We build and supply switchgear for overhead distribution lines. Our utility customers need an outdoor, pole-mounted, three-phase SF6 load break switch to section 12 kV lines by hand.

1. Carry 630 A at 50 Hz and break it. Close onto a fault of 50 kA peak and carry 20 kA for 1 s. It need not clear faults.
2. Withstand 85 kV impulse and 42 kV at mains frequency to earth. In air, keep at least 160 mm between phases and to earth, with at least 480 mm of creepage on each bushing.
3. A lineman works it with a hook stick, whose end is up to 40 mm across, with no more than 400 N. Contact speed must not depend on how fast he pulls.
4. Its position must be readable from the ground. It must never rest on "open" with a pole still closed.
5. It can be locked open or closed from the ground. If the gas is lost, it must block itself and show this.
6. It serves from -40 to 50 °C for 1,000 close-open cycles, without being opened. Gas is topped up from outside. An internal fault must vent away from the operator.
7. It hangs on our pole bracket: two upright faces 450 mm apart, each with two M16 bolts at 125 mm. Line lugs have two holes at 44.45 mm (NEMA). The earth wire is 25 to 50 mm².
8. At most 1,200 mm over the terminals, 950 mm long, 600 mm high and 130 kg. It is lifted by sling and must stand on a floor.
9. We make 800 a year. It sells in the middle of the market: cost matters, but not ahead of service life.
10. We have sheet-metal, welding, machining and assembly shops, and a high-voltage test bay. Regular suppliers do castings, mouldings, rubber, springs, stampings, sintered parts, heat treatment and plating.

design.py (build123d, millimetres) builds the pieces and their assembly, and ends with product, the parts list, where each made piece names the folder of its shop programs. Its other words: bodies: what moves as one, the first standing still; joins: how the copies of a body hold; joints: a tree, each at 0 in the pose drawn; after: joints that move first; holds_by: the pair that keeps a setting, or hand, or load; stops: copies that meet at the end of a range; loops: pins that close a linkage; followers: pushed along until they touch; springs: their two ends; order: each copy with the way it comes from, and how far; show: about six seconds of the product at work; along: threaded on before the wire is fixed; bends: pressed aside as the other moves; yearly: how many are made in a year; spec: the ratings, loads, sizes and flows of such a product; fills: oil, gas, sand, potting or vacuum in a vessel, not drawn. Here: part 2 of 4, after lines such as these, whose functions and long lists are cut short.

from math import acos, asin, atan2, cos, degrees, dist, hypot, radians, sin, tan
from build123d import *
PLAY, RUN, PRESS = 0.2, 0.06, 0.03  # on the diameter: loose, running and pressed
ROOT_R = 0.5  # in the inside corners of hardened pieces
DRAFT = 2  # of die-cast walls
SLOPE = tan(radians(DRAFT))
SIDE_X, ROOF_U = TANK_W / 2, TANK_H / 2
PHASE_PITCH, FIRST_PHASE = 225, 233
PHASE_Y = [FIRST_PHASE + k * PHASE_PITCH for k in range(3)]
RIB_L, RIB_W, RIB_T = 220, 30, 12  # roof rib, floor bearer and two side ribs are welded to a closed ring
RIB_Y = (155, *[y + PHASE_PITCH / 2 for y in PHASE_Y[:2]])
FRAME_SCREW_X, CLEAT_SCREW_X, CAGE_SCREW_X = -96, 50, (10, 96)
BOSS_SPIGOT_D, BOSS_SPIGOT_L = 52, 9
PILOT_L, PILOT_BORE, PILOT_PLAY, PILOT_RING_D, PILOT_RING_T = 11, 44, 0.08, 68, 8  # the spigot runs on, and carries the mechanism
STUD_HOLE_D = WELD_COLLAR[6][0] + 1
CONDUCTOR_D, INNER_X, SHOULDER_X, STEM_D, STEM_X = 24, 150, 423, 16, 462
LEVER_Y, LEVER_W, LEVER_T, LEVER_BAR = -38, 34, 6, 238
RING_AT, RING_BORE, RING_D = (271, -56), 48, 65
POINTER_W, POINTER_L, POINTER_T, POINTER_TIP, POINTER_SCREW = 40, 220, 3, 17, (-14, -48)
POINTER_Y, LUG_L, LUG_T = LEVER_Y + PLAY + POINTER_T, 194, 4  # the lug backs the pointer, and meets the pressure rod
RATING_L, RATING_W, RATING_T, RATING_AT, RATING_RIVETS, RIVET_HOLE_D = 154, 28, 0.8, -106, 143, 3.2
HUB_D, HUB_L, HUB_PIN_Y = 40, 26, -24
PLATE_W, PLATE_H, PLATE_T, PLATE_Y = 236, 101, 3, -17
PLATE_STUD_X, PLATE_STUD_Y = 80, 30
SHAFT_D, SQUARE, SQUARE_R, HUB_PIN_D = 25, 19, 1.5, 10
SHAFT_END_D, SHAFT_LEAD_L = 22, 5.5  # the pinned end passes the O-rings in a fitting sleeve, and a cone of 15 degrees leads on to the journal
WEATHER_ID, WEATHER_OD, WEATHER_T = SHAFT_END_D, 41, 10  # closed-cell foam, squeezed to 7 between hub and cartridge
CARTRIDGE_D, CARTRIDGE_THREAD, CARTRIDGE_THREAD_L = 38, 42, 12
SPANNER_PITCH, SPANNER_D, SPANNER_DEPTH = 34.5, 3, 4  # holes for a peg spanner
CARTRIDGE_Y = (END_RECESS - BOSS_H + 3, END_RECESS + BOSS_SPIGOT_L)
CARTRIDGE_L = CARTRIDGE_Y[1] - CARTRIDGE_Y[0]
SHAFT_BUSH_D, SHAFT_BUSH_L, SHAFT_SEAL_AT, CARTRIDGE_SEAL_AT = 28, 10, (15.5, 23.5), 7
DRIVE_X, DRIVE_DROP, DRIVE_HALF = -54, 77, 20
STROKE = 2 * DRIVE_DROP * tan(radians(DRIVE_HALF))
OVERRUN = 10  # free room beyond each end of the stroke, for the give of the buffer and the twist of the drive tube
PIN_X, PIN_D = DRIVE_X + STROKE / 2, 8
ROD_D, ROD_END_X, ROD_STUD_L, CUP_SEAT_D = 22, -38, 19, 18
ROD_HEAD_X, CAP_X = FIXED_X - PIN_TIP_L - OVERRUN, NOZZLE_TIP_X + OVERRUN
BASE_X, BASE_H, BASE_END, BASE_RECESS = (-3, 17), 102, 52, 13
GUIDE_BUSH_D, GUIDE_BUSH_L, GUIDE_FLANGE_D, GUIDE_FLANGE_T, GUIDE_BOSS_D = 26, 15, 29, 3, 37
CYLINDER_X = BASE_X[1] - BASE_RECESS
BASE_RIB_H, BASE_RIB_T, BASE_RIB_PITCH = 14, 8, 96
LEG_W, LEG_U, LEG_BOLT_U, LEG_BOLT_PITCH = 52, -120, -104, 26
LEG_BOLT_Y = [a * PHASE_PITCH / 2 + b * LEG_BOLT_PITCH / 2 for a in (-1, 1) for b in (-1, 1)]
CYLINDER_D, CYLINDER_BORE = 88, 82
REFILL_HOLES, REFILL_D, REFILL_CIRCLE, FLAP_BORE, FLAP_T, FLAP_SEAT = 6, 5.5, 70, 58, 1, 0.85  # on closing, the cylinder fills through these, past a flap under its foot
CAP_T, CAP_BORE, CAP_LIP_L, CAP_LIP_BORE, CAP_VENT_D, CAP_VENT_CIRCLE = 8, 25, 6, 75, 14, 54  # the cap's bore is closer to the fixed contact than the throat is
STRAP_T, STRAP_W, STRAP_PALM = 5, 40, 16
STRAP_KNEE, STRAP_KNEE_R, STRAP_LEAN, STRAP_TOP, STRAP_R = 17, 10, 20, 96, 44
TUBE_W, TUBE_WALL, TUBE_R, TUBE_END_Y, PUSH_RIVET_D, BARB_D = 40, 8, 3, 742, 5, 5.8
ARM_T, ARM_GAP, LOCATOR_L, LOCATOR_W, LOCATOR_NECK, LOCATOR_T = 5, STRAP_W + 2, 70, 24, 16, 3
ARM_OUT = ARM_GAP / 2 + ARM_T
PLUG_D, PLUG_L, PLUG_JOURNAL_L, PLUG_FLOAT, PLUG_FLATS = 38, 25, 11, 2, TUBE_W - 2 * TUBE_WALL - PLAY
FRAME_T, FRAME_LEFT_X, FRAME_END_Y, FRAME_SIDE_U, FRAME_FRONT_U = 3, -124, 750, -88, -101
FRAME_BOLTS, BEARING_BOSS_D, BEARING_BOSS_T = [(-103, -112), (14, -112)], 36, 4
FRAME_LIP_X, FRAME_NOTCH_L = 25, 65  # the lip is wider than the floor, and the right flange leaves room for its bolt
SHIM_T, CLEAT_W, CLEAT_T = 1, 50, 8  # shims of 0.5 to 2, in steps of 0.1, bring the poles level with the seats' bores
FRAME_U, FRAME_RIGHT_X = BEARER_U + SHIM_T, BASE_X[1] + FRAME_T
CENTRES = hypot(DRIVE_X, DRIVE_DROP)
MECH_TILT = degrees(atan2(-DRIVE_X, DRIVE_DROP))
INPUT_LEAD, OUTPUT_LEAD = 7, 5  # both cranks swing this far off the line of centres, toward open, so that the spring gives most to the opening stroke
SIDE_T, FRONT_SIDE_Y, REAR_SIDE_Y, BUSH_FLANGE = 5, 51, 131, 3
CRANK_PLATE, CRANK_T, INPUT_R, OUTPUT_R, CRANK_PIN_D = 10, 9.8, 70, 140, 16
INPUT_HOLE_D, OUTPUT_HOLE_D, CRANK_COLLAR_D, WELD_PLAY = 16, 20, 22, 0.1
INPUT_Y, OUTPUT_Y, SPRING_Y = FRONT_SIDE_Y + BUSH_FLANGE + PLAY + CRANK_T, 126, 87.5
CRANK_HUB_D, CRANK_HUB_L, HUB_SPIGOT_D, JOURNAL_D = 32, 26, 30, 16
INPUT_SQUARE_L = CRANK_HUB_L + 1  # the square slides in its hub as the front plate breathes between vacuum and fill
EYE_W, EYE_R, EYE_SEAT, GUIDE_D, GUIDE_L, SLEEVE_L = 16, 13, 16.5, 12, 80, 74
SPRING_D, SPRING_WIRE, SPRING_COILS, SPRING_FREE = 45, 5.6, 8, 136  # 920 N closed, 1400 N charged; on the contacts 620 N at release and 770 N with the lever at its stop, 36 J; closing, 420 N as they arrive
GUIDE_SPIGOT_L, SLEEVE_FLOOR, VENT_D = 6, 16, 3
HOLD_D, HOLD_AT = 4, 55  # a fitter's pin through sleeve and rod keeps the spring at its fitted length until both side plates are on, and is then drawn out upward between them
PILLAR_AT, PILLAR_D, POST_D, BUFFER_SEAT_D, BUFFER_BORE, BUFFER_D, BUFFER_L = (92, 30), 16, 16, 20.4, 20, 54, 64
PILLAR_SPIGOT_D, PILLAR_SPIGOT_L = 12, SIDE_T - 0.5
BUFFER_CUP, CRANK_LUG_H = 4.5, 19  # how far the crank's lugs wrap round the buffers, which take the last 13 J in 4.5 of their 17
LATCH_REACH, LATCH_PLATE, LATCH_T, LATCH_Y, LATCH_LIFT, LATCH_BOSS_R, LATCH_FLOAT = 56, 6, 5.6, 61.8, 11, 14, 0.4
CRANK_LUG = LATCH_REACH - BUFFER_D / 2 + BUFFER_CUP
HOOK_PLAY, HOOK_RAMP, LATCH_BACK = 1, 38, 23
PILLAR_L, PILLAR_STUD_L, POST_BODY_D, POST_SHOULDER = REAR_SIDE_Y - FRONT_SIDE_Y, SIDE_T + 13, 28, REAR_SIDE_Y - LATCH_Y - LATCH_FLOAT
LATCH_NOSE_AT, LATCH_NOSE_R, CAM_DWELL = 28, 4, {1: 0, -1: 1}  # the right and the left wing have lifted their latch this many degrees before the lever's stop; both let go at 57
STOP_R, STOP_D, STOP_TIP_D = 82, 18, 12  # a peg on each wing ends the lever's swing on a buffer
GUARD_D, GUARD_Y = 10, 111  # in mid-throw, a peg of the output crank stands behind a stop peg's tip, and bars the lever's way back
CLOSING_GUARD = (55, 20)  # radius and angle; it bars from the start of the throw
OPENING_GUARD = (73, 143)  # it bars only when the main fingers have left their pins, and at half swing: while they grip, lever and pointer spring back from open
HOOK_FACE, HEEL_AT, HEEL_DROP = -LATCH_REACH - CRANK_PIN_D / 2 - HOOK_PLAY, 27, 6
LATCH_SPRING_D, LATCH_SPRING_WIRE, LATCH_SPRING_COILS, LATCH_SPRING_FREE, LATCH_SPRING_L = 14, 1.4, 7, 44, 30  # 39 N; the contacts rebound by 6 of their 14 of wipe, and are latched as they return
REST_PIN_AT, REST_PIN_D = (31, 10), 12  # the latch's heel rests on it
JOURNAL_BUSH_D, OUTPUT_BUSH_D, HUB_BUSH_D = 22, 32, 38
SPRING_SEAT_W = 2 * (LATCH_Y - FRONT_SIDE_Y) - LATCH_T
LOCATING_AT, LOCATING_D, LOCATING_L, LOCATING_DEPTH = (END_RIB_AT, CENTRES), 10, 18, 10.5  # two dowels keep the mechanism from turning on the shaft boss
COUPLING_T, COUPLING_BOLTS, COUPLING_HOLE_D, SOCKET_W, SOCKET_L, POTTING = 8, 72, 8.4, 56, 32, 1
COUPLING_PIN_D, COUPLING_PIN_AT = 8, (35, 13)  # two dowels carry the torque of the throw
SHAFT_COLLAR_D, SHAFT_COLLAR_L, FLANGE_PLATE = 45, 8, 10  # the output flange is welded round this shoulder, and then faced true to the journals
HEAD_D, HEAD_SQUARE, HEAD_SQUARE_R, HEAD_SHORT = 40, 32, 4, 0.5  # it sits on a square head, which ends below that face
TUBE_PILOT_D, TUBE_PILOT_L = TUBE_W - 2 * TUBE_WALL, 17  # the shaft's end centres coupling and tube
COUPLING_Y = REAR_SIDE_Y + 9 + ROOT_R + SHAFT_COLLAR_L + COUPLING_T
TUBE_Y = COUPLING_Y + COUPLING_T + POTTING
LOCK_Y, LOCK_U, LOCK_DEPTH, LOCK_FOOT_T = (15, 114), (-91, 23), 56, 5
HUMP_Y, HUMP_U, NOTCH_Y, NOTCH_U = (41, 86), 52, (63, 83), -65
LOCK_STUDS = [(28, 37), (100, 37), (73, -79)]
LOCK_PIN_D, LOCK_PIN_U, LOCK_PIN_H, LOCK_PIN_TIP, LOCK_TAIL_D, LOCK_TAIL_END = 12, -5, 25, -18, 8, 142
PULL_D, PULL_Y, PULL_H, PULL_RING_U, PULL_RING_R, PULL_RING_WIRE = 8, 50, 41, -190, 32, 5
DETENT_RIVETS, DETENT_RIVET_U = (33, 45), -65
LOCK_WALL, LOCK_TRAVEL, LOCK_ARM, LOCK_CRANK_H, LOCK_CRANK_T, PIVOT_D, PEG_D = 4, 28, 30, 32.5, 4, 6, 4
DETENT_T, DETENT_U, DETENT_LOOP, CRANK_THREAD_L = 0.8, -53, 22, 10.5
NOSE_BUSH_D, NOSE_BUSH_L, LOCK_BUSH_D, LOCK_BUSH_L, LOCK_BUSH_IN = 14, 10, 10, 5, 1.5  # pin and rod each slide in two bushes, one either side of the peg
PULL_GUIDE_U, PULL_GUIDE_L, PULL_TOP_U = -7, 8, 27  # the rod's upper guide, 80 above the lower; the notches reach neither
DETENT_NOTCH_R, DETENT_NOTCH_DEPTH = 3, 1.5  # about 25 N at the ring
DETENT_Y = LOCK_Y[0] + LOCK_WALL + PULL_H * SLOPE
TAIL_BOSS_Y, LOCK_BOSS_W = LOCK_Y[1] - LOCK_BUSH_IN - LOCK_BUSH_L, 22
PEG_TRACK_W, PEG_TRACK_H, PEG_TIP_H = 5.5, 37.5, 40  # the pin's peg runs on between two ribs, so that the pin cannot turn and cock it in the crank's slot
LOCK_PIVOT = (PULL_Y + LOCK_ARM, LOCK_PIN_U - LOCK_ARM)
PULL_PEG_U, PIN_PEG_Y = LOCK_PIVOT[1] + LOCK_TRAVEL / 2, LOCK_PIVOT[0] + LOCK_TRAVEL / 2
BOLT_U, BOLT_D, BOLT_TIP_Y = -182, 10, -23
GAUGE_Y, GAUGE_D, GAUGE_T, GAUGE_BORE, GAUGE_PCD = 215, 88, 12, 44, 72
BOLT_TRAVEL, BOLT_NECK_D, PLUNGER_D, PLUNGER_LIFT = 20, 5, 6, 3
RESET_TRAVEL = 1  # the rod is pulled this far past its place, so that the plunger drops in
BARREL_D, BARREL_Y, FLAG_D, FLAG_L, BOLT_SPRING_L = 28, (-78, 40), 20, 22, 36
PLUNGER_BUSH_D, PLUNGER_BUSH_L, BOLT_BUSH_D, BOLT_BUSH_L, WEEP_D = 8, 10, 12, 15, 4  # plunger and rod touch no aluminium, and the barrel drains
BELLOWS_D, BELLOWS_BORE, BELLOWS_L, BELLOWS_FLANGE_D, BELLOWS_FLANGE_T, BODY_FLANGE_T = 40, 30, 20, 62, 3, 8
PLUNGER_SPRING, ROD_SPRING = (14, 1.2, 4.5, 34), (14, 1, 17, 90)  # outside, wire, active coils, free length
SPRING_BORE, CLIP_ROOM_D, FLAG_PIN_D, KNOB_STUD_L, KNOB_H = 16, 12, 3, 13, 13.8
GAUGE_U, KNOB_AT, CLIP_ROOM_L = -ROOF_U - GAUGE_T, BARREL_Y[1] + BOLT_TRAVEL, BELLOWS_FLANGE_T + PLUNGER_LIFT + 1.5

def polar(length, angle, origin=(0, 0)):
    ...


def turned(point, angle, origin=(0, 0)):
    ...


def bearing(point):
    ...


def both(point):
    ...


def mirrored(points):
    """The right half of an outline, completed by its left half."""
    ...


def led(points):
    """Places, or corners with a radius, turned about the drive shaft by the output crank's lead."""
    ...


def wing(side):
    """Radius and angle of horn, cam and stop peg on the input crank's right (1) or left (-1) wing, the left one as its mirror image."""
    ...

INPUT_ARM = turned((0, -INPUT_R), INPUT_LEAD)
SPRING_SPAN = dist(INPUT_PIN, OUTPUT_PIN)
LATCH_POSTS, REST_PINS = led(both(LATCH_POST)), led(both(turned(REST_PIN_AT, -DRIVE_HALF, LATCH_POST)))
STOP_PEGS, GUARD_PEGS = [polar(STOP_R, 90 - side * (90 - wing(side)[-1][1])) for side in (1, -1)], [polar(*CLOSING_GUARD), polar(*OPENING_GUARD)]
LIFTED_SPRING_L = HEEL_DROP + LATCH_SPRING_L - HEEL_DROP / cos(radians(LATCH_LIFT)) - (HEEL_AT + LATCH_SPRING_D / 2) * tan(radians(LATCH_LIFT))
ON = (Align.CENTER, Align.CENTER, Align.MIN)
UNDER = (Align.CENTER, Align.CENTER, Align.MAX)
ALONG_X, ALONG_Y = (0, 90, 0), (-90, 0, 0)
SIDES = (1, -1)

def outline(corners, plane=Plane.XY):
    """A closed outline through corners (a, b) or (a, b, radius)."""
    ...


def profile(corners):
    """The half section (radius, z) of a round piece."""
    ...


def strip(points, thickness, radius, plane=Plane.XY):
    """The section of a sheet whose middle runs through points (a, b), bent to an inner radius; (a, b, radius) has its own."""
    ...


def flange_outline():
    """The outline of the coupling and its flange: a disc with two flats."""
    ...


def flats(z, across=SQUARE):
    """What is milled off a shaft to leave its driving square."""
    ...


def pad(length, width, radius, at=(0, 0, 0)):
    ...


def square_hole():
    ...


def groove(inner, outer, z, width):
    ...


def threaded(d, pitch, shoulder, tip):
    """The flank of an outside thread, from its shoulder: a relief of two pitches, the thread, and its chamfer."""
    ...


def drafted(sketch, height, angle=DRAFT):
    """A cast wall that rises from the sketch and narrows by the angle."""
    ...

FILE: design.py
def make_puffer_cylinder():
    with BuildPart() as cylinder:
        add(ring(CYLINDER_BORE, CYLINDER_D, CAP_X - CYLINDER_X - FLAP_SEAT))
        chamfer(cylinder.edges().group_by(Axis.Z)[0].sort_by(SortBy.RADIUS)[0], 1)  # leads the piston ring in
    return cylinder.part


def make_refill_flap():
    return ring(FLAP_BORE, CYLINDER_D, FLAP_T)


def make_end_cap():
    """Its lip is bonded into the cylinder, and leaves the middle free for the nozzle's overrun."""
    bore, lip, rim = CAP_BORE / 2, CYLINDER_BORE / 2 - 0.1, CYLINDER_D / 2 + 2
    with BuildPart() as cap:
        revolve(profile([(bore, 0), (CAP_LIP_BORE / 2 - 1, 0, 1), (CAP_LIP_BORE / 2, -CAP_LIP_L), (lip, -CAP_LIP_L, 1), (lip, 0), (rim, 0), (rim, CAP_T, 3), (bore + 2, CAP_T), (bore, CAP_T - 3)]), Axis.Z)
        with PolarLocations(CAP_VENT_CIRCLE / 2, 6):
            Hole(CAP_VENT_D / 2)
    return cap.part


def make_rod_bush():
    """A spool that is cast into the base, and held there by both flanges."""
    with BuildPart() as bush:
        add(ring(ROD_D, GUIDE_FLANGE_D, GUIDE_BUSH_L))
        revolve(groove(GUIDE_BUSH_D, GUIDE_FLANGE_D, GUIDE_FLANGE_T, GUIDE_BUSH_L - 2 * GUIDE_FLANGE_T), Axis.Z, mode=Mode.SUBTRACT)
    return bush.part


def bush_places():
    return [Pos(y - PHASE_Y[1], 0, CYLINDER_X - BASE_X[0] - GUIDE_BUSH_L) for y in PHASE_Y]


def make_interrupter_base():
    thick = BASE_X[1] - BASE_X[0]
    with BuildPart() as base:
        with BuildSketch() as face:
            Rectangle(2 * (PHASE_PITCH + BASE_END), BASE_H)
            with GridLocations(PHASE_PITCH, 0, 2, 1):
                Rectangle(LEG_W, -LEG_U, align=(Align.CENTER, Align.MAX))
            fillet(face.vertices(), 10)
        extrude(amount=thick)
        with BuildSketch(Plane.XY.offset(thick)), GridLocations(PHASE_PITCH, 0, 2, 1), GridLocations(BASE_RIB_PITCH, 0, 2, 1):
            SlotOverall(BASE_H - 4, BASE_RIB_T, rotation=90)
        extrude(amount=BASE_RIB_H, taper=5)  # ribs lengthen the creepage between poles and to the legs
        with BuildSketch(), GridLocations(PHASE_PITCH, 0, 3, 1):
            Circle(GUIDE_BOSS_D / 2)
        extrude(amount=thick - BASE_RECESS - GUIDE_BUSH_L, taper=5)  # the drive levers pass either side of these bosses
        with Locations((0, 0, thick)), GridLocations(PHASE_PITCH, 0, 3, 1):
            CounterBoreHole(GUIDE_BUSH_D / 2, (CYLINDER_D + PLAY) / 2, BASE_RECESS)
        with GridLocations(PHASE_PITCH, 0, 3, 1), PolarLocations(REFILL_CIRCLE / 2, REFILL_HOLES):
            Hole(REFILL_D / 2)
        with Locations(*bush_places()):
            add(make_rod_bush(), mode=Mode.SUBTRACT)
        with Locations(*[(y, LEG_BOLT_U) for y in LEG_BOLT_Y]):
            Hole(9 / 2)
    return base.part


def make_strap():
    """The arch leans inward, so that it keeps 33 from the tank when it bulges with the contact open."""
    half, lean = (INNER_X + ROD_END_X - STRAP_T) / 2, (STRAP_TOP - STRAP_KNEE) * tan(radians(STRAP_LEAN))
    right, left = ([(x, -STRAP_PALM), (x, STRAP_KNEE, STRAP_KNEE_R), (x + lean, STRAP_TOP)] for x in (half, -half))
    with BuildPart() as strap:
        extrude(strip(right + left[::-1], STRAP_T, STRAP_R, Plane.XZ), STRAP_W / 2, both=True)
        fillet(strap.edges().filter_by(Axis.X).group_by(Axis.Z)[0], 10)
        for x, d in ((half, 11), (-half, 13)):
            with Locations((x, 0)):
                Cylinder(d / 2, STRAP_T, rotation=ALONG_X, mode=Mode.SUBTRACT)
    return strap.part


def make_drive_tube():
    with BuildPart() as tube:
        with BuildSketch():
            RectangleRounded(TUBE_W, TUBE_W, TUBE_R)
            Rectangle(TUBE_W - 2 * TUBE_WALL, TUBE_W - 2 * TUBE_WALL, mode=Mode.SUBTRACT)
        extrude(amount=TUBE_END_Y - TUBE_Y)
        with Locations(*[(0, TUBE_W / 2, TUBE_END_Y - y) for y in PHASE_Y]):
            Cylinder((PUSH_RIVET_D + 0.1) / 2, 3 * TUBE_WALL, rotation=ALONG_Y, mode=Mode.SUBTRACT)
    return tube.part


def make_drive_lever():
    reach, half = hypot(DRIVE_DROP, STROKE / 2 + OVERRUN), TUBE_W / 2 + 10
    with BuildPart() as lever:
        extrude(outline(mirrored([(half, -half, 8), (half, half, 20), (9, reach + 11, 9)])), ARM_T)
        with BuildSketch():
            RectangleRounded(TUBE_W + PLAY, TUBE_W + PLAY, TUBE_R)
            RectangleRounded(LOCATOR_NECK + PLAY, TUBE_W / 2 + LOCATOR_T + 2.5, 2.5, align=(Align.CENTER, Align.MIN))
            with Locations((0, (DRIVE_DROP + reach) / 2)):
                SlotCenterToCenter(reach - DRIVE_DROP + 1, PIN_D + PLAY, rotation=90)
        extrude(amount=ARM_T, mode=Mode.SUBTRACT)
    return lever.part


def make_locator():
    with BuildPart() as locator:
        with BuildSketch():
            RectangleRounded(LOCATOR_W, LOCATOR_L, 2)
            with GridLocations(LOCATOR_W, ARM_GAP + ARM_T, 2, 2):
                SlotCenterToCenter(LOCATOR_W - LOCATOR_NECK, ARM_T + PLAY, mode=Mode.SUBTRACT)
        extrude(amount=LOCATOR_T)
        Hole(BARB_D / 2)
    return locator.part


def make_drive_pin():
    with BuildPart() as pin:
        Cylinder((PIN_D - RUN) / 2, 2 * (ARM_OUT + 4))
        chamfer(pin.edges().filter_by(GeomType.CIRCLE), 0.8)
        for side in (1, -1):
            revolve(groove(6, PIN_D, side * (ARM_OUT + PLAY), side * 0.75), Axis.Z, mode=Mode.SUBTRACT)  # DIN 6799 6
    return pin.part


def make_bearing_plug():
    collar, r = FRAME_END_Y - PLUG_FLOAT - TUBE_END_Y, (JOURNAL_D - RUN) / 2
    with BuildPart() as plug:
        revolve(profile([(0, -PLUG_L), (PLUG_D / 2, -PLUG_L), (PLUG_D / 2, collar), (r, collar), (r, collar + PLUG_JOURNAL_L - 0.5), (r - 0.5, collar + PLUG_JOURNAL_L), (0, collar + PLUG_JOURNAL_L)]), Axis.Z)
        with PolarLocations(PLUG_FLATS / 2 + 5, 4):
            Box(10, TUBE_W, PLUG_L, align=UNDER, mode=Mode.SUBTRACT)
    return plug.part


def socket_room(z):
    return drafted(pad(TUBE_W + 2 * POTTING, TUBE_W + 2 * POTTING, TUBE_R + POTTING, (0, 0, z)), SOCKET_L, -DRAFT)


def make_coupling():
    with BuildPart() as coupling:
        add(drafted(flange_outline(), COUPLING_T))
        add(drafted(pad(SOCKET_W, SOCKET_W, 8, (0, 0, COUPLING_T)), SOCKET_L))
        add(socket_room(COUPLING_T), mode=Mode.SUBTRACT)
        fillet(coupling.edges().filter_by_position(Axis.Z, COUPLING_T, COUPLING_T).filter_by(lambda edge: edge.is_interior), POTTING)
        Hole(TUBE_PILOT_D / 2)
        with GridLocations(COUPLING_BOLTS, 0, 2, 1):
            Hole(COUPLING_HOLE_D / 2)
        with Locations(*[(x, -y) for x, y in both(COUPLING_PIN_AT)]):
            Hole(COUPLING_PIN_D / 2)
    return coupling.part


def make_potting():
    with BuildPart() as potting:
        add(socket_room(0))
        fillet(potting.edges().group_by(Axis.Z)[0], POTTING)
        with BuildSketch(Plane.XY.offset(POTTING)):
            RectangleRounded(TUBE_W, TUBE_W, TUBE_R)
        extrude(amount=SOCKET_L, mode=Mode.SUBTRACT)
        Hole(TUBE_PILOT_D / 2)
    return potting.part


def make_bearing_boss():
    return ring(JOURNAL_BUSH_D, BEARING_BOSS_D, BEARING_BOSS_T)


def make_frame():
    """A channel with a lip in front for the mechanism, and an upright behind for the drive shaft's bush."""
    t, front, right = FRAME_T, REAR_SIDE_Y + SIDE_T, FRAME_RIGHT_X
    side, lip, shaft, edge = FRAME_SIDE_U - FRAME_U, FRAME_FRONT_U - FRAME_U, -DRIVE_DROP - FRAME_U, right - 2 * t - 1
    with BuildPart() as frame:
        extrude(strip([(FRAME_LEFT_X + t / 2, side), (FRAME_LEFT_X + t / 2, t / 2), (right - t / 2, t / 2), (right - t / 2, side)], t, t, Plane.XZ.offset(-FRAME_END_Y + t + 1)), FRAME_END_Y - front - 3 * t - 2)
        extrude(strip([(front + t / 2, lip), (front + t / 2, t / 2), (FRAME_END_Y + t / 2, t / 2), (FRAME_END_Y + t / 2, shaft + 22)], t, t, Plane.YZ.offset(FRAME_LEFT_X + 2 * t + 1)), right - FRAME_LEFT_X - 4 * t - 2)
        fillet(frame.edges().filter_by(Axis.Y).group_by(Axis.Z)[-1], 30)
        with Locations((edge, front)):
            Box(3 * t, FRAME_NOTCH_L, side, align=Align.MIN, mode=Mode.SUBTRACT)
        extrude(strip([(front + t / 2, lip), (front + t / 2, t / 2), (front + lip, t / 2)], t, t, Plane.YZ.offset(edge)), FRAME_LIP_X - edge)
        with Locations(*[(FRAME_SCREW_X, y) for y in RIB_Y[1:]]):
            Hole(10 / 2)
        with Locations(*[(x, front, u - FRAME_U) for x, u in FRAME_BOLTS]):
            Cylinder(11 / 2, 3 * t, rotation=ALONG_Y, mode=Mode.SUBTRACT)
        with Locations(*[(right, PHASE_Y[1] + y, LEG_BOLT_U - FRAME_U) for y in LEG_BOLT_Y]):
            Cylinder(9 / 2, 3 * t, rotation=ALONG_X, mode=Mode.SUBTRACT)
        with Locations((DRIVE_X, FRAME_END_Y, shaft)):
            Cylinder(JOURNAL_BUSH_D / 2, 3 * t, rotation=ALONG_Y, mode=Mode.SUBTRACT)
    return frame.part


def make_leg_cleat():
    """It braces a leg of the base against the puffers' thrust, and brings the frame's bolt out into the open."""
    with BuildPart() as cleat:
        extrude(outline([(0, 0), (CLEAT_W, 0), (CLEAT_W, CLEAT_T), (CLEAT_T, CLEAT_T), (CLEAT_T, CLEAT_W), (0, CLEAT_W)]), LEG_W / 2, both=True)
        with Locations(*[(CLEAT_T / 2, LEG_BOLT_U - FRAME_U, side * LEG_BOLT_PITCH / 2) for side in SIDES]):
            Cylinder(9 / 2, CLEAT_T, rotation=ALONG_X, mode=Mode.SUBTRACT)
        with Locations((CLEAT_SCREW_X - FRAME_RIGHT_X, CLEAT_T / 2)):
            Cylinder(10 / 2, CLEAT_T, rotation=ALONG_Y, mode=Mode.SUBTRACT)
    return cleat.part


def make_frame_shim():
    pitch = CLEAT_SCREW_X - FRAME_SCREW_X
    with BuildPart() as shim:
        extrude(pad(pitch + 28, RIB_W, 3), SHIM_T)
        with GridLocations(pitch, 0, 2, 1):
            Hole(10 / 2)
    return shim.part


# ---------------------------------------------------------------- Spring mechanism

def in_mechanism(x, u):
    return turned((x - DRIVE_X, u + DRIVE_DROP), MECH_TILT)


def make_front_side_plate():
    with BuildPart() as plate:
        extrude(outline(mirrored([(-106, 14, 16), (-22, -24, 20)]) + led(mirrored([(148, 102, 16), (142, 132, 16)]))), SIDE_T)
        Hole(JOURNAL_BUSH_D / 2)
        with Locations((0, CENTRES)):
            Hole(HUB_BUSH_D / 2)
        with Locations(*LATCH_POSTS, *both(PILLAR_AT)):
            Hole(PILLAR_SPIGOT_D / 2)
        with Locations(*both(LOCATING_AT)):
            Hole((LOCATING_D + 0.5) / 2)
        with Locations(*REST_PINS):
            Hole((REST_PIN_D + WELD_PLAY) / 2)
    return plate.part


def make_pilot_ring():
    return ring(BOSS_SPIGOT_D + PILOT_PLAY, PILOT_RING_D, PILOT_RING_T)


def make_rear_side_plate():
    foot = [(*in_mechanism(x, FRAME_U + 2), 8) for x in (FRAME_LEFT_X, FRAME_RIGHT_X + 32)]
    with BuildPart() as plate:
        extrude(outline([*foot, *led(mirrored([(122, 132, 16)])), (-108, 20, 30)]), SIDE_T)
        extrude(outline(mirrored([(48, 30, 12), (70, 106, 12)])), SIDE_T, mode=Mode.SUBTRACT)
        Hole(OUTPUT_BUSH_D / 2)
        with Locations(*LATCH_POSTS, *both(PILLAR_AT)):
            Hole(PILLAR_SPIGOT_D / 2)
        with Locations(*[in_mechanism(*p) for p in FRAME_BOLTS]):
            Hole(11 / 2)
    return plate.part


def pillar(body):
    """A pillar between the side plates; each end has a spigot that takes the blows, and an M10 stud."""
    r, rear, front = (PILLAR_SPIGOT_D - RUN) / 2, -PILLAR_SPIGOT_L, PILLAR_L + PILLAR_SPIGOT_L
    with BuildPart() as post:
        revolve(profile([(0, -PILLAR_STUD_L), *threaded(10, 1.5, rear, -PILLAR_STUD_L)[::-1], (r - 0.5, rear), (r, rear + 0.5), (r, 0), *body,
                         (r, PILLAR_L), (r, front - 0.5), (r - 0.5, front), *threaded(10, 1.5, front, PILLAR_L + PILLAR_STUD_L), (0, PILLAR_L + PILLAR_STUD_L)]), Axis.Z)
    return post.part


def make_plate_pillar():
    return pillar([(PILLAR_D / 2, 0), (PILLAR_D / 2, PILLAR_L)])


def make_latch_post():
    journal = (POST_D - RUN) / 2
    return pillar([(BUFFER_SEAT_D / 2, 0), (BUFFER_SEAT_D / 2, BUFFER_L), (POST_BODY_D / 2, BUFFER_L), (POST_BODY_D / 2, POST_SHOULDER), (journal, POST_SHOULDER), (journal, PILLAR_L)])


def make_buffer():
    return ring(BUFFER_BORE, BUFFER_D, BUFFER_L)


def make_latch_spacer():
    return ring(POST_D + PLAY, 22, LATCH_Y - LATCH_T - FRONT_SIDE_Y)


def make_latch(grinding_stock=0, thickness=LATCH_T):
    """A hook over the output pin, a nose that the input crank lifts, and a heel between return spring and rest pin."""
    pin, rest, face, nose = CRANK_PIN_D / 2, REST_PIN_AT[1] - REST_PIN_D / 2, HOOK_FACE, -LATCH_NOSE_AT - LATCH_NOSE_R
    with BuildPart() as latch:
        with BuildSketch():
            add(outline([(0, LATCH_BOSS_R - 1), (-30, LATCH_BACK, 20), (face - 4, LATCH_BACK, 20), (face - HOOK_RAMP, pin / 2, 1), (face - 3, -3), (face + grinding_stock, -3),
                         (face + grinding_stock, pin + 1, 4), (nose, pin + 1, 8), (nose, -LATCH_NOSE_R, LATCH_NOSE_R), (0, -LATCH_NOSE_R)]))
            add(outline([(0, -HEEL_DROP), (HEEL_AT - 0.5, -HEEL_DROP, ROOT_R), (HEEL_AT - 0.5, -HEEL_DROP - 4, 1), (HEEL_AT + 3.5, -HEEL_DROP - 4, 1), (HEEL_AT + 3.5, -HEEL_DROP, ROOT_R),
                         (HEEL_AT + 12, -HEEL_DROP, 1), (HEEL_AT + 12, rest, 3), (0, rest)]))
            Circle(LATCH_BOSS_R)
        extrude(amount=thickness / 2, both=True)
        fillet(latch.edges().filter_by(Axis.Z).filter_by(lambda edge: abs(hypot(edge.center().X, edge.center().Y) - LATCH_BOSS_R) < 0.01), 1)
        Hole(POST_D / 2)
    return latch.part


def make_rest_pin():
    with BuildPart() as pin:
        Cylinder(REST_PIN_D / 2, LATCH_Y - FRONT_SIDE_Y + SIDE_T, align=ON)
    return pin.part


def make_spring_seat():
    with BuildPart() as seat:
        Box(SPRING_SEAT_W, SPRING_SEAT_W, 8, align=UNDER)
        Cylinder(LATCH_SPRING_D / 2 - LATCH_SPRING_WIRE - 0.3, 5, align=ON)
        chamfer(seat.edges().sort_by(Axis.Z)[-1], 1)
    return seat.part


def make_closed_latch_spring():
    return coil(LATCH_SPRING_D, LATCH_SPRING_WIRE, LATCH_SPRING_L)


def make_open_latch_spring():
    """The same spring, under the latch that is lifted."""
    return coil(LATCH_SPRING_D, LATCH_SPRING_WIRE, LIFTED_SPRING_L)


def wing_outline(side):
    horn, cam, stop = wing(side)
    with BuildSketch() as sketch:
        with BuildLine():
            Polyline(polar(cam[0], stop[1]), (0, 0), polar(*horn), polar(*cam))
            CenterArc((0, 0), cam[0], stop[1], cam[1] - stop[1])
        make_face()
        fillet(sketch.vertices().filter_by(lambda corner: corner.X > 1).sort_by(Axis.Y)[1:], 2)
        SlotCenterPoint(polar(STOP_R / 2, stop[1]), polar(*stop), STOP_D + 10)
        fillet(sketch.vertices().sort_by_distance(turned((cam[0], STOP_D), stop[1]))[0], 3)
        if side < 0:
            mirror(about=Plane.YZ, mode=Mode.REPLACE)
    return sketch.sketch


def make_input_crank(thickness=CRANK_T):
    """An arm for the spring, and two wings: each has a horn for the output pin, a cam that lifts a latch, and a boss for its stop peg."""
    with BuildPart() as crank:
        with BuildSketch():
            add([wing_outline(side) for side in SIDES])
            SlotCenterPoint(polar(INPUT_R / 2, bearing(INPUT_ARM)), INPUT_ARM, INPUT_HOLE_D + 10)
            Circle(CRANK_HUB_D / 2 + 11)
        extrude(amount=thickness, dir=(0, 0, 1))
        fillet([e for e in crank.edges().filter_by(Axis.Z) if hypot(e.center().X, e.center().Y) < STOP_R / 2], 6)
        Hole(HUB_SPIGOT_D / 2)
        with Locations(INPUT_ARM):
            Hole(INPUT_HOLE_D / 2)
        with Locations(*STOP_PEGS):
            Hole((STOP_D + WELD_PLAY) / 2)
    return crank.part


def peg(d, length):
    with BuildPart() as part:
        Cylinder(d / 2, length, align=ON)
        chamfer(part.edges().sort_by(Axis.Z)[-1], d / 16)
    return part.part


def make_stop_peg():
    """Its tip reaches back to the guard pegs."""
    foot = INPUT_Y - CRANK_T + 1
    with BuildPart() as stop:
        add(peg(STOP_D, GUARD_Y - 1.5 - foot))
        add(peg(STOP_TIP_D, OUTPUT_Y - CRANK_T - 1 - foot))
        fillet(stop.edges(Select.NEW), 1)
    return stop.part


def make_guard_peg():
    return peg(GUARD_D, OUTPUT_Y - GUARD_Y - 1)


def crank_hub(d, length=CRANK_HUB_L):
    """A hub with a square bore, and a spigot that is welded into its crank."""
    r, spigot, edge = d / 2, (HUB_SPIGOT_D - RUN) / 2, CRANK_HUB_L - 0.5
    with BuildPart() as hub:
        revolve(profile([(0, 0), (spigot, 0), (spigot, CRANK_T), (r, CRANK_T), (r, edge), (r + edge - length, length), (0, length)]), Axis.Z)
        extrude(square_hole(), length, mode=Mode.SUBTRACT)
    return hub.part


def make_input_hub():
    with BuildPart() as hub:
        add(crank_hub(CRANK_HUB_D - RUN))
        revolve(groove(30.3, CRANK_HUB_D, CRANK_T + 12 + 2 * PLAY, 1.6), Axis.Z, mode=Mode.SUBTRACT)  # DIN 471 32
    return hub.part


def make_output_hub(length=CRANK_HUB_L):
    return crank_hub(CRANK_HUB_D, length)


def crank_pin(hole, collar, length):
    """A spigot for the crank's hole, a collar up to the spring's eye, and the journal with its clip groove."""
    r, spigot = (CRANK_PIN_D - RUN) / 2, (hole - WELD_PLAY) / 2
    with BuildPart() as pin:
        revolve(profile([(0, 1 - CRANK_T), (spigot, 1 - CRANK_T), (spigot, 0), (CRANK_COLLAR_D / 2, 0), (CRANK_COLLAR_D / 2, collar), (r, collar, ROOT_R), (r, length - 1), (r - 1, length), (0, length)]), Axis.Z)
        with BuildSketch(Plane.XZ), Locations((spigot, -ROOT_R)):
            Circle(ROOT_R)
        revolve(axis=Axis.Z, mode=Mode.SUBTRACT)  # undercut
        revolve(groove(12, CRANK_PIN_D, collar + ROOT_R + EYE_W + PLAY, 1.35), Axis.Z, mode=Mode.SUBTRACT)  # DIN 6799 12
    return pin.part


def make_input_pin():
    collar = SPRING_Y - EYE_W / 2 - ROOT_R - INPUT_Y
    return crank_pin(INPUT_HOLE_D, collar, collar + EYE_W + 5.5)


def make_output_pin():
    face = OUTPUT_Y - CRANK_T
    return crank_pin(OUTPUT_HOLE_D, face - SPRING_Y - EYE_W / 2 - ROOT_R, face - LATCH_Y + LATCH_T + 1)


def cupped(shank, thickness):
    """A plate that ends at the output pin, with a cupped lug for each buffer."""
    with BuildPart() as plate:
        extrude(outline(mirrored([*shank, (CRANK_LUG, OUTPUT_R - CRANK_LUG_H, 2), (CRANK_LUG, OUTPUT_R + CRANK_LUG_H, 2), (12, OUTPUT_R + CRANK_LUG_H + 2, 12)])), thickness)
        with Locations(*both((LATCH_REACH, OUTPUT_R))):
            Hole(BUFFER_D / 2)
        fillet(plate.edges(Select.NEW).filter_by(Axis.Z), 3)
    return plate.part


def make_output_crank(thickness=CRANK_T):
    """It has an ear for each guard peg."""
    hub = CRANK_HUB_D / 2 + 11
    with BuildPart() as crank:
        add(cupped([(hub + 4, -hub, 24), (17, OUTPUT_R - 32, 20)], thickness))
        with BuildSketch():
            for reach, angle in (CLOSING_GUARD, OPENING_GUARD):
                SlotCenterPoint(polar(reach / 2, angle), polar(reach, angle), 2 * GUARD_D)
        extrude(amount=thickness)
        fillet(crank.edges(Select.NEW).filter_by(Axis.Z), 6)
        Hole(HUB_SPIGOT_D / 2)
        with Locations((0, OUTPUT_R)):
            Hole(OUTPUT_HOLE_D / 2)
        with Locations(*GUARD_PEGS):
            Hole((GUARD_D + WELD_PLAY) / 2)
    return crank.part


def make_striker_plate():
    """It doubles the crank's lugs, and is cut back where the spring swings."""
    with BuildPart() as plate:
        add(cupped([(20, OUTPUT_R - 4, 3), (25, OUTPUT_R - CRANK_LUG_H, 2)], CRANK_PLATE))
        with Locations((0, OUTPUT_R)):
            Hole((CRANK_COLLAR_D + 2 * PLAY) / 2)
        fillet(plate.edges(Select.NEW).filter_by(Axis.Z), 2)
    return plate.part


def make_output_shaft():
    """A pilot for the drive tube, a square head and a collar for the flange, a journal, a square for the crank, and the front journal."""
    square, clip, r, journal = COUPLING_Y - OUTPUT_Y, COUPLING_Y - FRONT_SIDE_Y + 7 + PLAY, (SHAFT_D - RUN) / 2, (JOURNAL_D - RUN) / 2
    pilot, collar, thrust = (TUBE_PILOT_D - PLAY) / 2, SHAFT_COLLAR_D / 2, COUPLING_T + SHAFT_COLLAR_L
    with BuildPart() as shaft:
        revolve(profile([(0, -TUBE_PILOT_L), (pilot - 1, -TUBE_PILOT_L), (pilot, 1 - TUBE_PILOT_L), (pilot, HEAD_SHORT), (HEAD_D / 2, HEAD_SHORT), (HEAD_D / 2, COUPLING_T), (collar, COUPLING_T),
                         (collar, thrust), (r, thrust, ROOT_R), (r, square + CRANK_HUB_L), (journal, square + CRANK_HUB_L), (journal, clip + 4), (journal - 1, clip + 5), (0, clip + 5)]), Axis.Z)
        extrude(flats(0, HEAD_SQUARE), COUPLING_T, mode=Mode.SUBTRACT)
        extrude(flats(square), CRANK_HUB_L, mode=Mode.SUBTRACT)
        revolve(groove(12, JOURNAL_D, clip, 1.35), Axis.Z, mode=Mode.SUBTRACT)  # DIN 6799 12
    return shaft.part


def make_output_flange():
    """Its square hole sets the drive levers to the output crank."""
    with BuildPart() as flange:
        with BuildSketch():
            add(flange_outline())
            RectangleRounded(HEAD_SQUARE, HEAD_SQUARE, HEAD_SQUARE_R, rotation=OUTPUT_LEAD - MECH_TILT, mode=Mode.SUBTRACT)
        extrude(amount=COUPLING_T)
        with GridLocations(COUPLING_BOLTS, 0, 2, 1):
            Hole(8 / 2)  # M8
        with Locations(*both(COUPLING_PIN_AT)):
            Hole((COUPLING_PIN_D - PRESS) / 2)
    return flange.part


def make_shaft_spacer():
    return ring(JOURNAL_D + PLAY, 20, OUTPUT_Y - CRANK_HUB_L - FRONT_SIDE_Y - BUSH_FLANGE - PLAY)


def guide_eye(stem, hold):
    """An eye on a crank pin, a seat for the spring, and a stem inside it."""
    seat, spigot = SPRING_D / 2, SPRING_D / 2 - SPRING_WIRE - 1
    with BuildPart() as eye:
        revolve(profile([(0, -EYE_R), (EYE_R, -EYE_R, 12), (EYE_R, EYE_R, ROOT_R), (seat, EYE_R), (seat, EYE_SEAT), (spigot, EYE_SEAT, ROOT_R), *stem]), Axis.Z)
        with BuildSketch(Plane.YZ), GridLocations(EYE_W + 10, 0, 2, 1):
            RectangleRounded(10, 2 * EYE_R, ROOT_R)
        extrude(amount=seat, both=True, mode=Mode.SUBTRACT)
        Cylinder(CRANK_PIN_D / 2, EYE_W, rotation=ALONG_Y, mode=Mode.SUBTRACT)
        with Locations((0, 0, hold)):
            Cylinder(HOLD_D / 2, SPRING_D, rotation=ALONG_X, mode=Mode.SUBTRACT)
    return eye.part


def make_guide_sleeve():
    r, bore = SPRING_D / 2 - SPRING_WIRE - 1, GUIDE_D / 2
    with BuildPart() as sleeve:
        add(guide_eye([(r, SLEEVE_L - 2), (r - 2, SLEEVE_L), (bore, SLEEVE_L), (bore, SLEEVE_FLOOR), (0, SLEEVE_FLOOR - bore * tan(radians(20)))], HOLD_AT))
        with Locations((0, 0, SLEEVE_FLOOR + VENT_D)):
            Cylinder(VENT_D / 2, 2 * r, rotation=ALONG_Y, mode=Mode.SUBTRACT)  # lets the gas out ahead of the rod
    return sleeve.part


def make_guide_rod():
    r = (GUIDE_D - RUN) / 2
    return guide_eye([(SPRING_D / 2 - SPRING_WIRE - 1, EYE_SEAT + GUIDE_SPIGOT_L, 2), (r, EYE_SEAT + GUIDE_SPIGOT_L, ROOT_R), (r, GUIDE_L - 1), (r - 1, GUIDE_L), (0, GUIDE_L)], SPRING_SPAN - HOLD_AT)


def make_main_spring():
    return coil(SPRING_D, SPRING_WIRE, SPRING_SPAN - 2 * EYE_SEAT)

# ---------------------------------------------------------------- Input shaft, lever, position plate

def make_input_shaft():
    """A circlip behind the cartridge takes the thrust of the gas, and the square's shoulders keep it from going in; no hole or groove at the journal's size passes the seals."""
    r, end, length, lead = (SHAFT_D - RUN) / 2, (SHAFT_END_D - RUN) / 2, INPUT_Y - LEVER_Y - 1, INPUT_Y - LEVER_Y - HUB_L
    with BuildPart() as shaft:
        revolve(profile([(0, 0), (r - 1.5, 0), (r, 1.5), (r, lead - SHAFT_LEAD_L, 4), (end, lead), (end, length - 1.5), (end - 1.5, length), (0, length)]), Axis.Z)
        extrude(flats(0), INPUT_SQUARE_L, mode=Mode.SUBTRACT)
        revolve(groove(23.9, SHAFT_D, INPUT_Y - CARTRIDGE_Y[1] - 0.1, -1.3), Axis.Z, mode=Mode.SUBTRACT)  # DIN 471 25
        with Locations((0, 0, INPUT_Y - HUB_PIN_Y)):
            Cylinder(HUB_PIN_D / 2, HUB_D, rotation=ALONG_X, mode=Mode.SUBTRACT)
    return shaft.part


def make_seal_cartridge():
    r, crest, step = (CARTRIDGE_D - RUN) / 2, CARTRIDGE_THREAD / 2, CARTRIDGE_L - CARTRIDGE_THREAD_L
    with BuildPart() as cartridge:
        revolve(profile([(0, 0), (r - 0.8, 0), (r, 2), (r, step), (crest - 1, step), (crest, step + 1), (crest, CARTRIDGE_L), (0, CARTRIDGE_L)]), Axis.Z)  # M42 x 1.5
        Hole((SHAFT_D + PLAY) / 2)
        for z in (0, CARTRIDGE_L - SHAFT_BUSH_L):
            revolve(groove(SHAFT_D, SHAFT_BUSH_D, z, SHAFT_BUSH_L), Axis.Z, mode=Mode.SUBTRACT)
        for z in SHAFT_SEAL_AT:
            revolve(groove(SHAFT_D, 30.1, z - 2, 4), Axis.Z, mode=Mode.SUBTRACT)  # O-ring 24.5 x 3
        revolve(groove(CARTRIDGE_D - 4, CARTRIDGE_D, CARTRIDGE_SEAL_AT - 1.7, 3.4), Axis.Z, mode=Mode.SUBTRACT)  # O-ring 33.5 x 2.5
        with Locations((0, 0, CARTRIDGE_L - SPANNER_DEPTH)), PolarLocations(SPANNER_PITCH / 2, 2):
            Cylinder(SPANNER_D / 2, SPANNER_DEPTH, align=ON, mode=Mode.SUBTRACT)
            Cone(0, SPANNER_D / 2, 0.3 * SPANNER_D, align=UNDER, mode=Mode.SUBTRACT)
    return cartridge.part


def make_weather_ring():
    return ring(WEATHER_ID, WEATHER_OD, WEATHER_T)


def make_lever():
    x, half = RING_AT[0], LEVER_W / 2
    hook = [(x + 63, -17, 20), (x + 57, 2, 30), (x + 46, 15, 4), (x + 39, 8, 4), (x + 53, -9, 10), (x + 46, -23, 8)]
    with BuildPart() as lever:
        extrude(outline(mirrored([(x - 16, -half, 8), polar(RING_D / 2, 152, RING_AT), RING_AT, polar(RING_D / 2, -32, RING_AT), *hook, (LEVER_BAR, half, 10)])), LEVER_T)
        with Locations(*both(RING_AT)):
            Cylinder(RING_D / 2, LEVER_T, align=ON)
            Hole(RING_BORE / 2)
        with Locations((RATING_AT, 0)), GridLocations(RATING_RIVETS, 0, 2, 1):
            Hole(RIVET_HOLE_D / 2)
    return lever.part


def make_lever_hub():
    with BuildPart() as hub:
        Cylinder(HUB_D / 2, HUB_L, align=UNDER)
        Hole(SHAFT_END_D / 2)
        chamfer(hub.edges().group_by(Axis.Z)[0], 0.5)
        with Locations((0, 0, LEVER_Y - HUB_PIN_Y)):
            Cylinder((HUB_PIN_D - PRESS) / 2, 2 * HUB_D, rotation=ALONG_X, mode=Mode.SUBTRACT)
    return hub.part


def make_pointer():
    with BuildPart() as pointer:
        extrude(outline(mirrored([(0, -POINTER_L, 5), (POINTER_W / 2, POINTER_TIP - POINTER_L, 3), (POINTER_W / 2, -10)])), POINTER_T)
        Hole((HUB_D + 2 * PLAY) / 2)
        with Locations(POINTER_SCREW):
            Hole(5.5 / 2)
    return pointer.part


def make_pointer_lug():
    with BuildPart() as lug:
        extrude(outline(mirrored([(POINTER_W / 2, -LUG_L, 5), (POINTER_W / 2, -10)])), LUG_T)
        Hole(HUB_D / 2)
        with Locations(POINTER_SCREW):
            Hole(5 / 2)  # M5
    return lug.part


def make_rating_plate():
    with BuildPart() as plate:
        with BuildSketch():
            RectangleRounded(RATING_L, RATING_W, 2)
        extrude(amount=RATING_T)
        with GridLocations(RATING_RIVETS, 0, 2, 1):
            Hole(RIVET_HOLE_D / 2)
    return plate.part


def make_position_plate():
    t, stud = PLATE_T, PLATE_STUD_Y - PLATE_Y
    with BuildPart() as plate:
        extrude(strip([(t / 2, -PLATE_H), (t / 2, -t / 2), (stud + 12, -t / 2)], t, 2 * t, Plane.YZ), PLATE_W / 2, both=True)
        with BuildSketch(Plane.XZ), Locations((0, BOLT_U + ROOF_U)):
            SlotOverall(26, BOLT_D + 1, rotation=90)  # it backs the pressure rod against the pointer
        extrude(amount=-t, mode=Mode.SUBTRACT)
        with Locations(*both((PLATE_STUD_X, stud))):
            Hole(STUD_HOLE_D / 2)
    return plate.part


# ---------------------------------------------------------------- Manual lock

def lock_outline(inset):
    """The housing seen from the side: a scoop for a nut at each top corner, and a notch below for the third."""
    (front, back), (low, high), i = LOCK_Y, LOCK_U, inset
    out, hollow = 9 - i, 14 + i
    return outline([(front + i, low + i, out), (NOTCH_Y[0] - i, low + i, out), (NOTCH_Y[0] - i, NOTCH_U + i, 9 + i), (NOTCH_Y[1] + i, NOTCH_U + i, 9 + i), (NOTCH_Y[1] + i, low + i, out),
                    (back - i, low + i, out + 6), (back - i, high - i, out), (HUMP_Y[1] - i, high - i, hollow), (HUMP_Y[1] - i, HUMP_U - i, out - 2), (HUMP_Y[0] + i, HUMP_U - i, out - 2),
                    (HUMP_Y[0] + i, high - i, hollow), (front + i, high - i, out)])


def lock_room():
    """The hollow of the housing, round the bosses for the bushes, the peg's track, the rod's stop and the crank's boss"""
    low, floor = LOCK_U[0], LOCK_DEPTH - LOCK_WALL

    def rib(y, u, length, width, height):
        return drafted(pad(length, width, 1.5, (y, u, height)), LOCK_DEPTH - height, -DRAFT)

    with BuildPart() as room:
        add(drafted(lock_outline(LOCK_WALL), floor))
        add(rib(PULL_Y, PULL_GUIDE_U, LOCK_BUSH_D + 8, PULL_GUIDE_L, PULL_H - 8), mode=Mode.SUBTRACT)
        bosses = [rib(y, LOCK_PIN_U, 2 * (LOCK_BUSH_IN + bush), LOCK_BOSS_W, LOCK_PIN_H - LOCK_BOSS_W / 2) for y, bush in zip(LOCK_Y, (NOSE_BUSH_L, LOCK_BUSH_L))]
        add([*bosses, rib(PULL_Y + 2, low, LOCK_BOSS_W, 2 * (LOCK_BUSH_IN + PULL_GUIDE_L), PULL_H - 8)], mode=Mode.SUBTRACT)
        fillet(room.edges(Select.NEW).filter_by(lambda edge: edge.center().Z < floor - 1), 1.6)
        add([rib(LOCK_PIVOT[0], LOCK_PIN_U + side * (PEG_TRACK_W + LOCK_WALL) / 2, LOCK_TRAVEL + PEG_D, LOCK_WALL, PEG_TRACK_H) for side in SIDES], mode=Mode.SUBTRACT)
        add(rib(PULL_Y, PULL_PEG_U - LOCK_TRAVEL - PEG_D / 2 - 3.1, 6, 6, PULL_H + PULL_D / 2 + 0.5), mode=Mode.SUBTRACT)
        with Locations((*LOCK_PIVOT, LOCK_CRANK_H + LOCK_CRANK_T)):
            Cone(5, 5 + floor * SLOPE, floor, align=ON, mode=Mode.SUBTRACT)
        fillet(room.edges().group_by(Axis.Z)[-1], 1.5)
    return room.part


def detent_seat():
    """The inside of the housing's front wall, where the detent is riveted."""
    return Pos(DETENT_Y, DETENT_RIVET_U, PULL_H) * Rot(0, DRAFT, 0)


def lock_casting():
    (front, back), low = LOCK_Y, LOCK_U[0]
    with BuildPart() as housing:
        add(drafted(lock_outline(0), LOCK_DEPTH))
        fillet(housing.edges().group_by(Axis.Z)[-1], 2.5)
        Box(3 * back, 3 * back, LOCK_FOOT_T, align=ON)
        fillet(housing.edges(Select.NEW), 2)
        add(drafted(outline([(front, low, 9), (back, low, 15), (back, HUMP_U, 12), (front, HUMP_U, 12)]), LOCK_DEPTH), mode=Mode.INTERSECT)
        add(lock_room(), mode=Mode.SUBTRACT)
    return housing.part


def make_lock_housing():
    low = LOCK_U[0]
    with BuildPart() as housing:
        add(lock_casting())
        with Locations((*LOCK_PIVOT, LOCK_CRANK_H + LOCK_CRANK_T)):
            Cylinder(5 / 2, CRANK_THREAD_L, align=ON, mode=Mode.SUBTRACT)  # M5
            Cylinder(4.2 / 2, CRANK_THREAD_L + 2.5, align=ON, mode=Mode.SUBTRACT)
        for y, d in zip(LOCK_Y, (NOSE_BUSH_D, LOCK_BUSH_D)):
            with Locations((y, LOCK_PIN_U, LOCK_PIN_H)):
                Cylinder(d / 2, 3 * NOSE_BUSH_L, rotation=ALONG_X, mode=Mode.SUBTRACT)
        with Locations((PULL_Y, low, PULL_H)):
            Cylinder(LOCK_BUSH_D / 2, 2 * (PULL_GUIDE_U + PULL_GUIDE_L - low), rotation=ALONG_Y, mode=Mode.SUBTRACT)
        with Locations(detent_seat()), Locations(*[(0, 0, h - PULL_H) for h in DETENT_RIVETS]):
            Cylinder(RIVET_HOLE_D / 2, 3 * LOCK_WALL, rotation=ALONG_X, mode=Mode.SUBTRACT)
        with Locations(*LOCK_STUDS):
            Hole(STUD_HOLE_D / 2)
    return housing.part


def make_lock_pin():
    """Its tail runs through the housing's rear wall, and its shoulder stops on the boss there."""
    with BuildPart() as pin:
        Cylinder(LOCK_PIN_D / 2, TAIL_BOSS_Y - (LOCK_BOSS_W + LOCK_PIN_D) / 2 * SLOPE - LOCK_PIN_TIP, align=ON)
        Cylinder(LOCK_TAIL_D / 2, LOCK_TAIL_END - LOCK_PIN_TIP, align=ON)
        rims = pin.edges().filter_by(GeomType.CIRCLE).sort_by(Axis.Z)
        chamfer([rims[0], rims[-1]], 1)
        with Locations((0, 0, PIN_PEG_Y - LOCK_PIN_TIP)):
            Cylinder((PEG_D - PRESS) / 2, 2 * LOCK_PIN_D, rotation=ALONG_X, mode=Mode.SUBTRACT)
    return pin.part


def make_lock_crank():
    reach = hypot(LOCK_ARM, LOCK_TRAVEL / 2) + 0.5
    with BuildPart() as crank:
        with BuildSketch():
            Circle(9)
            with PolarLocations(reach / 2, 2, 0, 180):
                SlotCenterToCenter(reach, 13)
            with PolarLocations((LOCK_ARM - 0.5 + reach) / 2, 2, 0, 180):
                SlotCenterToCenter(reach - LOCK_ARM + 0.5, PEG_D + PLAY, mode=Mode.SUBTRACT)
        extrude(amount=LOCK_CRANK_T)
        Hole(PIVOT_D / 2)
    return crank.part


def make_pull_rod():
    r, notch = PULL_D / 2, DETENT_U - PULL_PEG_U
    foot, top = PULL_RING_U + PULL_RING_R + PULL_RING_WIRE / 2 - PULL_PEG_U, PULL_TOP_U - PULL_PEG_U
    with BuildPart() as rod:
        revolve(profile([(0, foot), (r, foot), (r, top - 1), (r - 1, top), (0, top)]), Axis.Z)
        Cylinder((PEG_D - PRESS) / 2, 2 * PULL_D, rotation=ALONG_X, mode=Mode.SUBTRACT)
        with Locations(*[(0, DETENT_NOTCH_DEPTH - DETENT_NOTCH_R - r, z) for z in (notch, notch + LOCK_TRAVEL)]):
            Cylinder(DETENT_NOTCH_R, PULL_D, rotation=ALONG_X, mode=Mode.SUBTRACT)
    return rod.part


def make_pull_ring():
    return o_ring(2 * PULL_RING_R - PULL_RING_WIRE, PULL_RING_WIRE)


def make_detent_spring():
    """A leaf riveted inside the front wall; free, its nose stands 2 further out."""
    t, nose, notch = DETENT_T, PULL_Y - PULL_D / 2 + 2.05 - DETENT_Y, DETENT_U - DETENT_RIVET_U
    with BuildPart() as spring:
        extrude(strip([(t / 2, 0), (t / 2, notch + DETENT_LOOP), (9, notch + DETENT_LOOP), (nose - 5, notch + 5), (nose, notch), (nose - 4, notch - 4)], t, 4 * t), 4, both=True)
        with Locations((t / 2, 0, sum(DETENT_RIVETS) / 2 - PULL_H)):
            Box(t, 12, 22)
        with Locations(*[(0, 0, h - PULL_H) for h in DETENT_RIVETS]):
            Cylinder(RIVET_HOLE_D / 2, 4 * t, rotation=ALONG_X, mode=Mode.SUBTRACT)
    return spring.part


# ---------------------------------------------------------------- Low-pressure lock

def pressure_casting():
    drop, (front, back) = BOLT_U - GAUGE_U, BARREL_Y
    with BuildPart() as body:
        Cylinder(GAUGE_D / 2, BODY_FLANGE_T, align=UNDER)
        with BuildSketch():
            SlotOverall(BELLOWS_FLANGE_D, FLAG_D, rotation=90)
        extrude(amount=drop)
        fillet(body.edges(Select.NEW), 1.2)
        with BuildSketch(Plane.XZ.offset(-back)), Locations((0, drop)):
            Circle(BARREL_D / 2)
        extrude(amount=back - front)
        fillet(body.edges(Select.NEW), 1.2)
    return body.part


def make_pressure_body():
    drop, (front, back) = BOLT_U - GAUGE_U, BARREL_Y
    with BuildPart() as body:
        add(pressure_casting())
        for d, depth in ((BELLOWS_FLANGE_D + PLAY, BELLOWS_FLANGE_T), (CLIP_ROOM_D, CLIP_ROOM_L), (PLUNGER_BUSH_D, -drop), (WEEP_D, BARREL_D - drop)):
            Cylinder(d / 2, depth, align=UNDER, mode=Mode.SUBTRACT)
        for d, depth in ((FLAG_D, FLAG_L + RESET_TRAVEL), (SPRING_BORE, FLAG_L + BOLT_SPRING_L), (BOLT_BUSH_D, back - front)):
            with BuildSketch(Plane.XZ.offset(-front)), Locations((0, drop)):
                Circle(d / 2)
            extrude(amount=-depth, mode=Mode.SUBTRACT)
        with PolarLocations(GAUGE_PCD / 2, 4, 45):
            Hole(5.5 / 2)
    return body.part


def make_bellows_flange():
    with BuildPart() as flange:
        Cylinder(BELLOWS_FLANGE_D / 2, BELLOWS_FLANGE_T, align=UNDER)
        Hole((PLUNGER_D + 0.5) / 2)  # the bellows breathes round the plunger
    return flange.part


def make_plunger():
    r, spigot, tip = (PLUNGER_D - RUN) / 2, 5.6, BOLT_U + BOLT_NECK_D / 2 - GAUGE_U  # the spigot centres the spring
    with BuildPart() as plunger:
        revolve(profile([(0, tip), (r, tip, 0.3), (r, BELLOWS_L - 12), (spigot, BELLOWS_L - 12), (spigot, BELLOWS_L),
                         (BELLOWS_D / 2, BELLOWS_L), (BELLOWS_D / 2, BELLOWS_L + 2), (0, BELLOWS_L + 2)]), Axis.Z)
        revolve(groove(4, PLUNGER_D, -BELLOWS_FLANGE_T - PLUNGER_LIFT, -0.75), Axis.Z, mode=Mode.SUBTRACT)  # DIN 6799 4
    return plunger.part


def make_plunger_spring():
    return coil(*PLUNGER_SPRING[:2], BELLOWS_L)  # with the bellows 48 N, against 67 N of gas; it frees the rod at 0.02 to 0.03 MPa
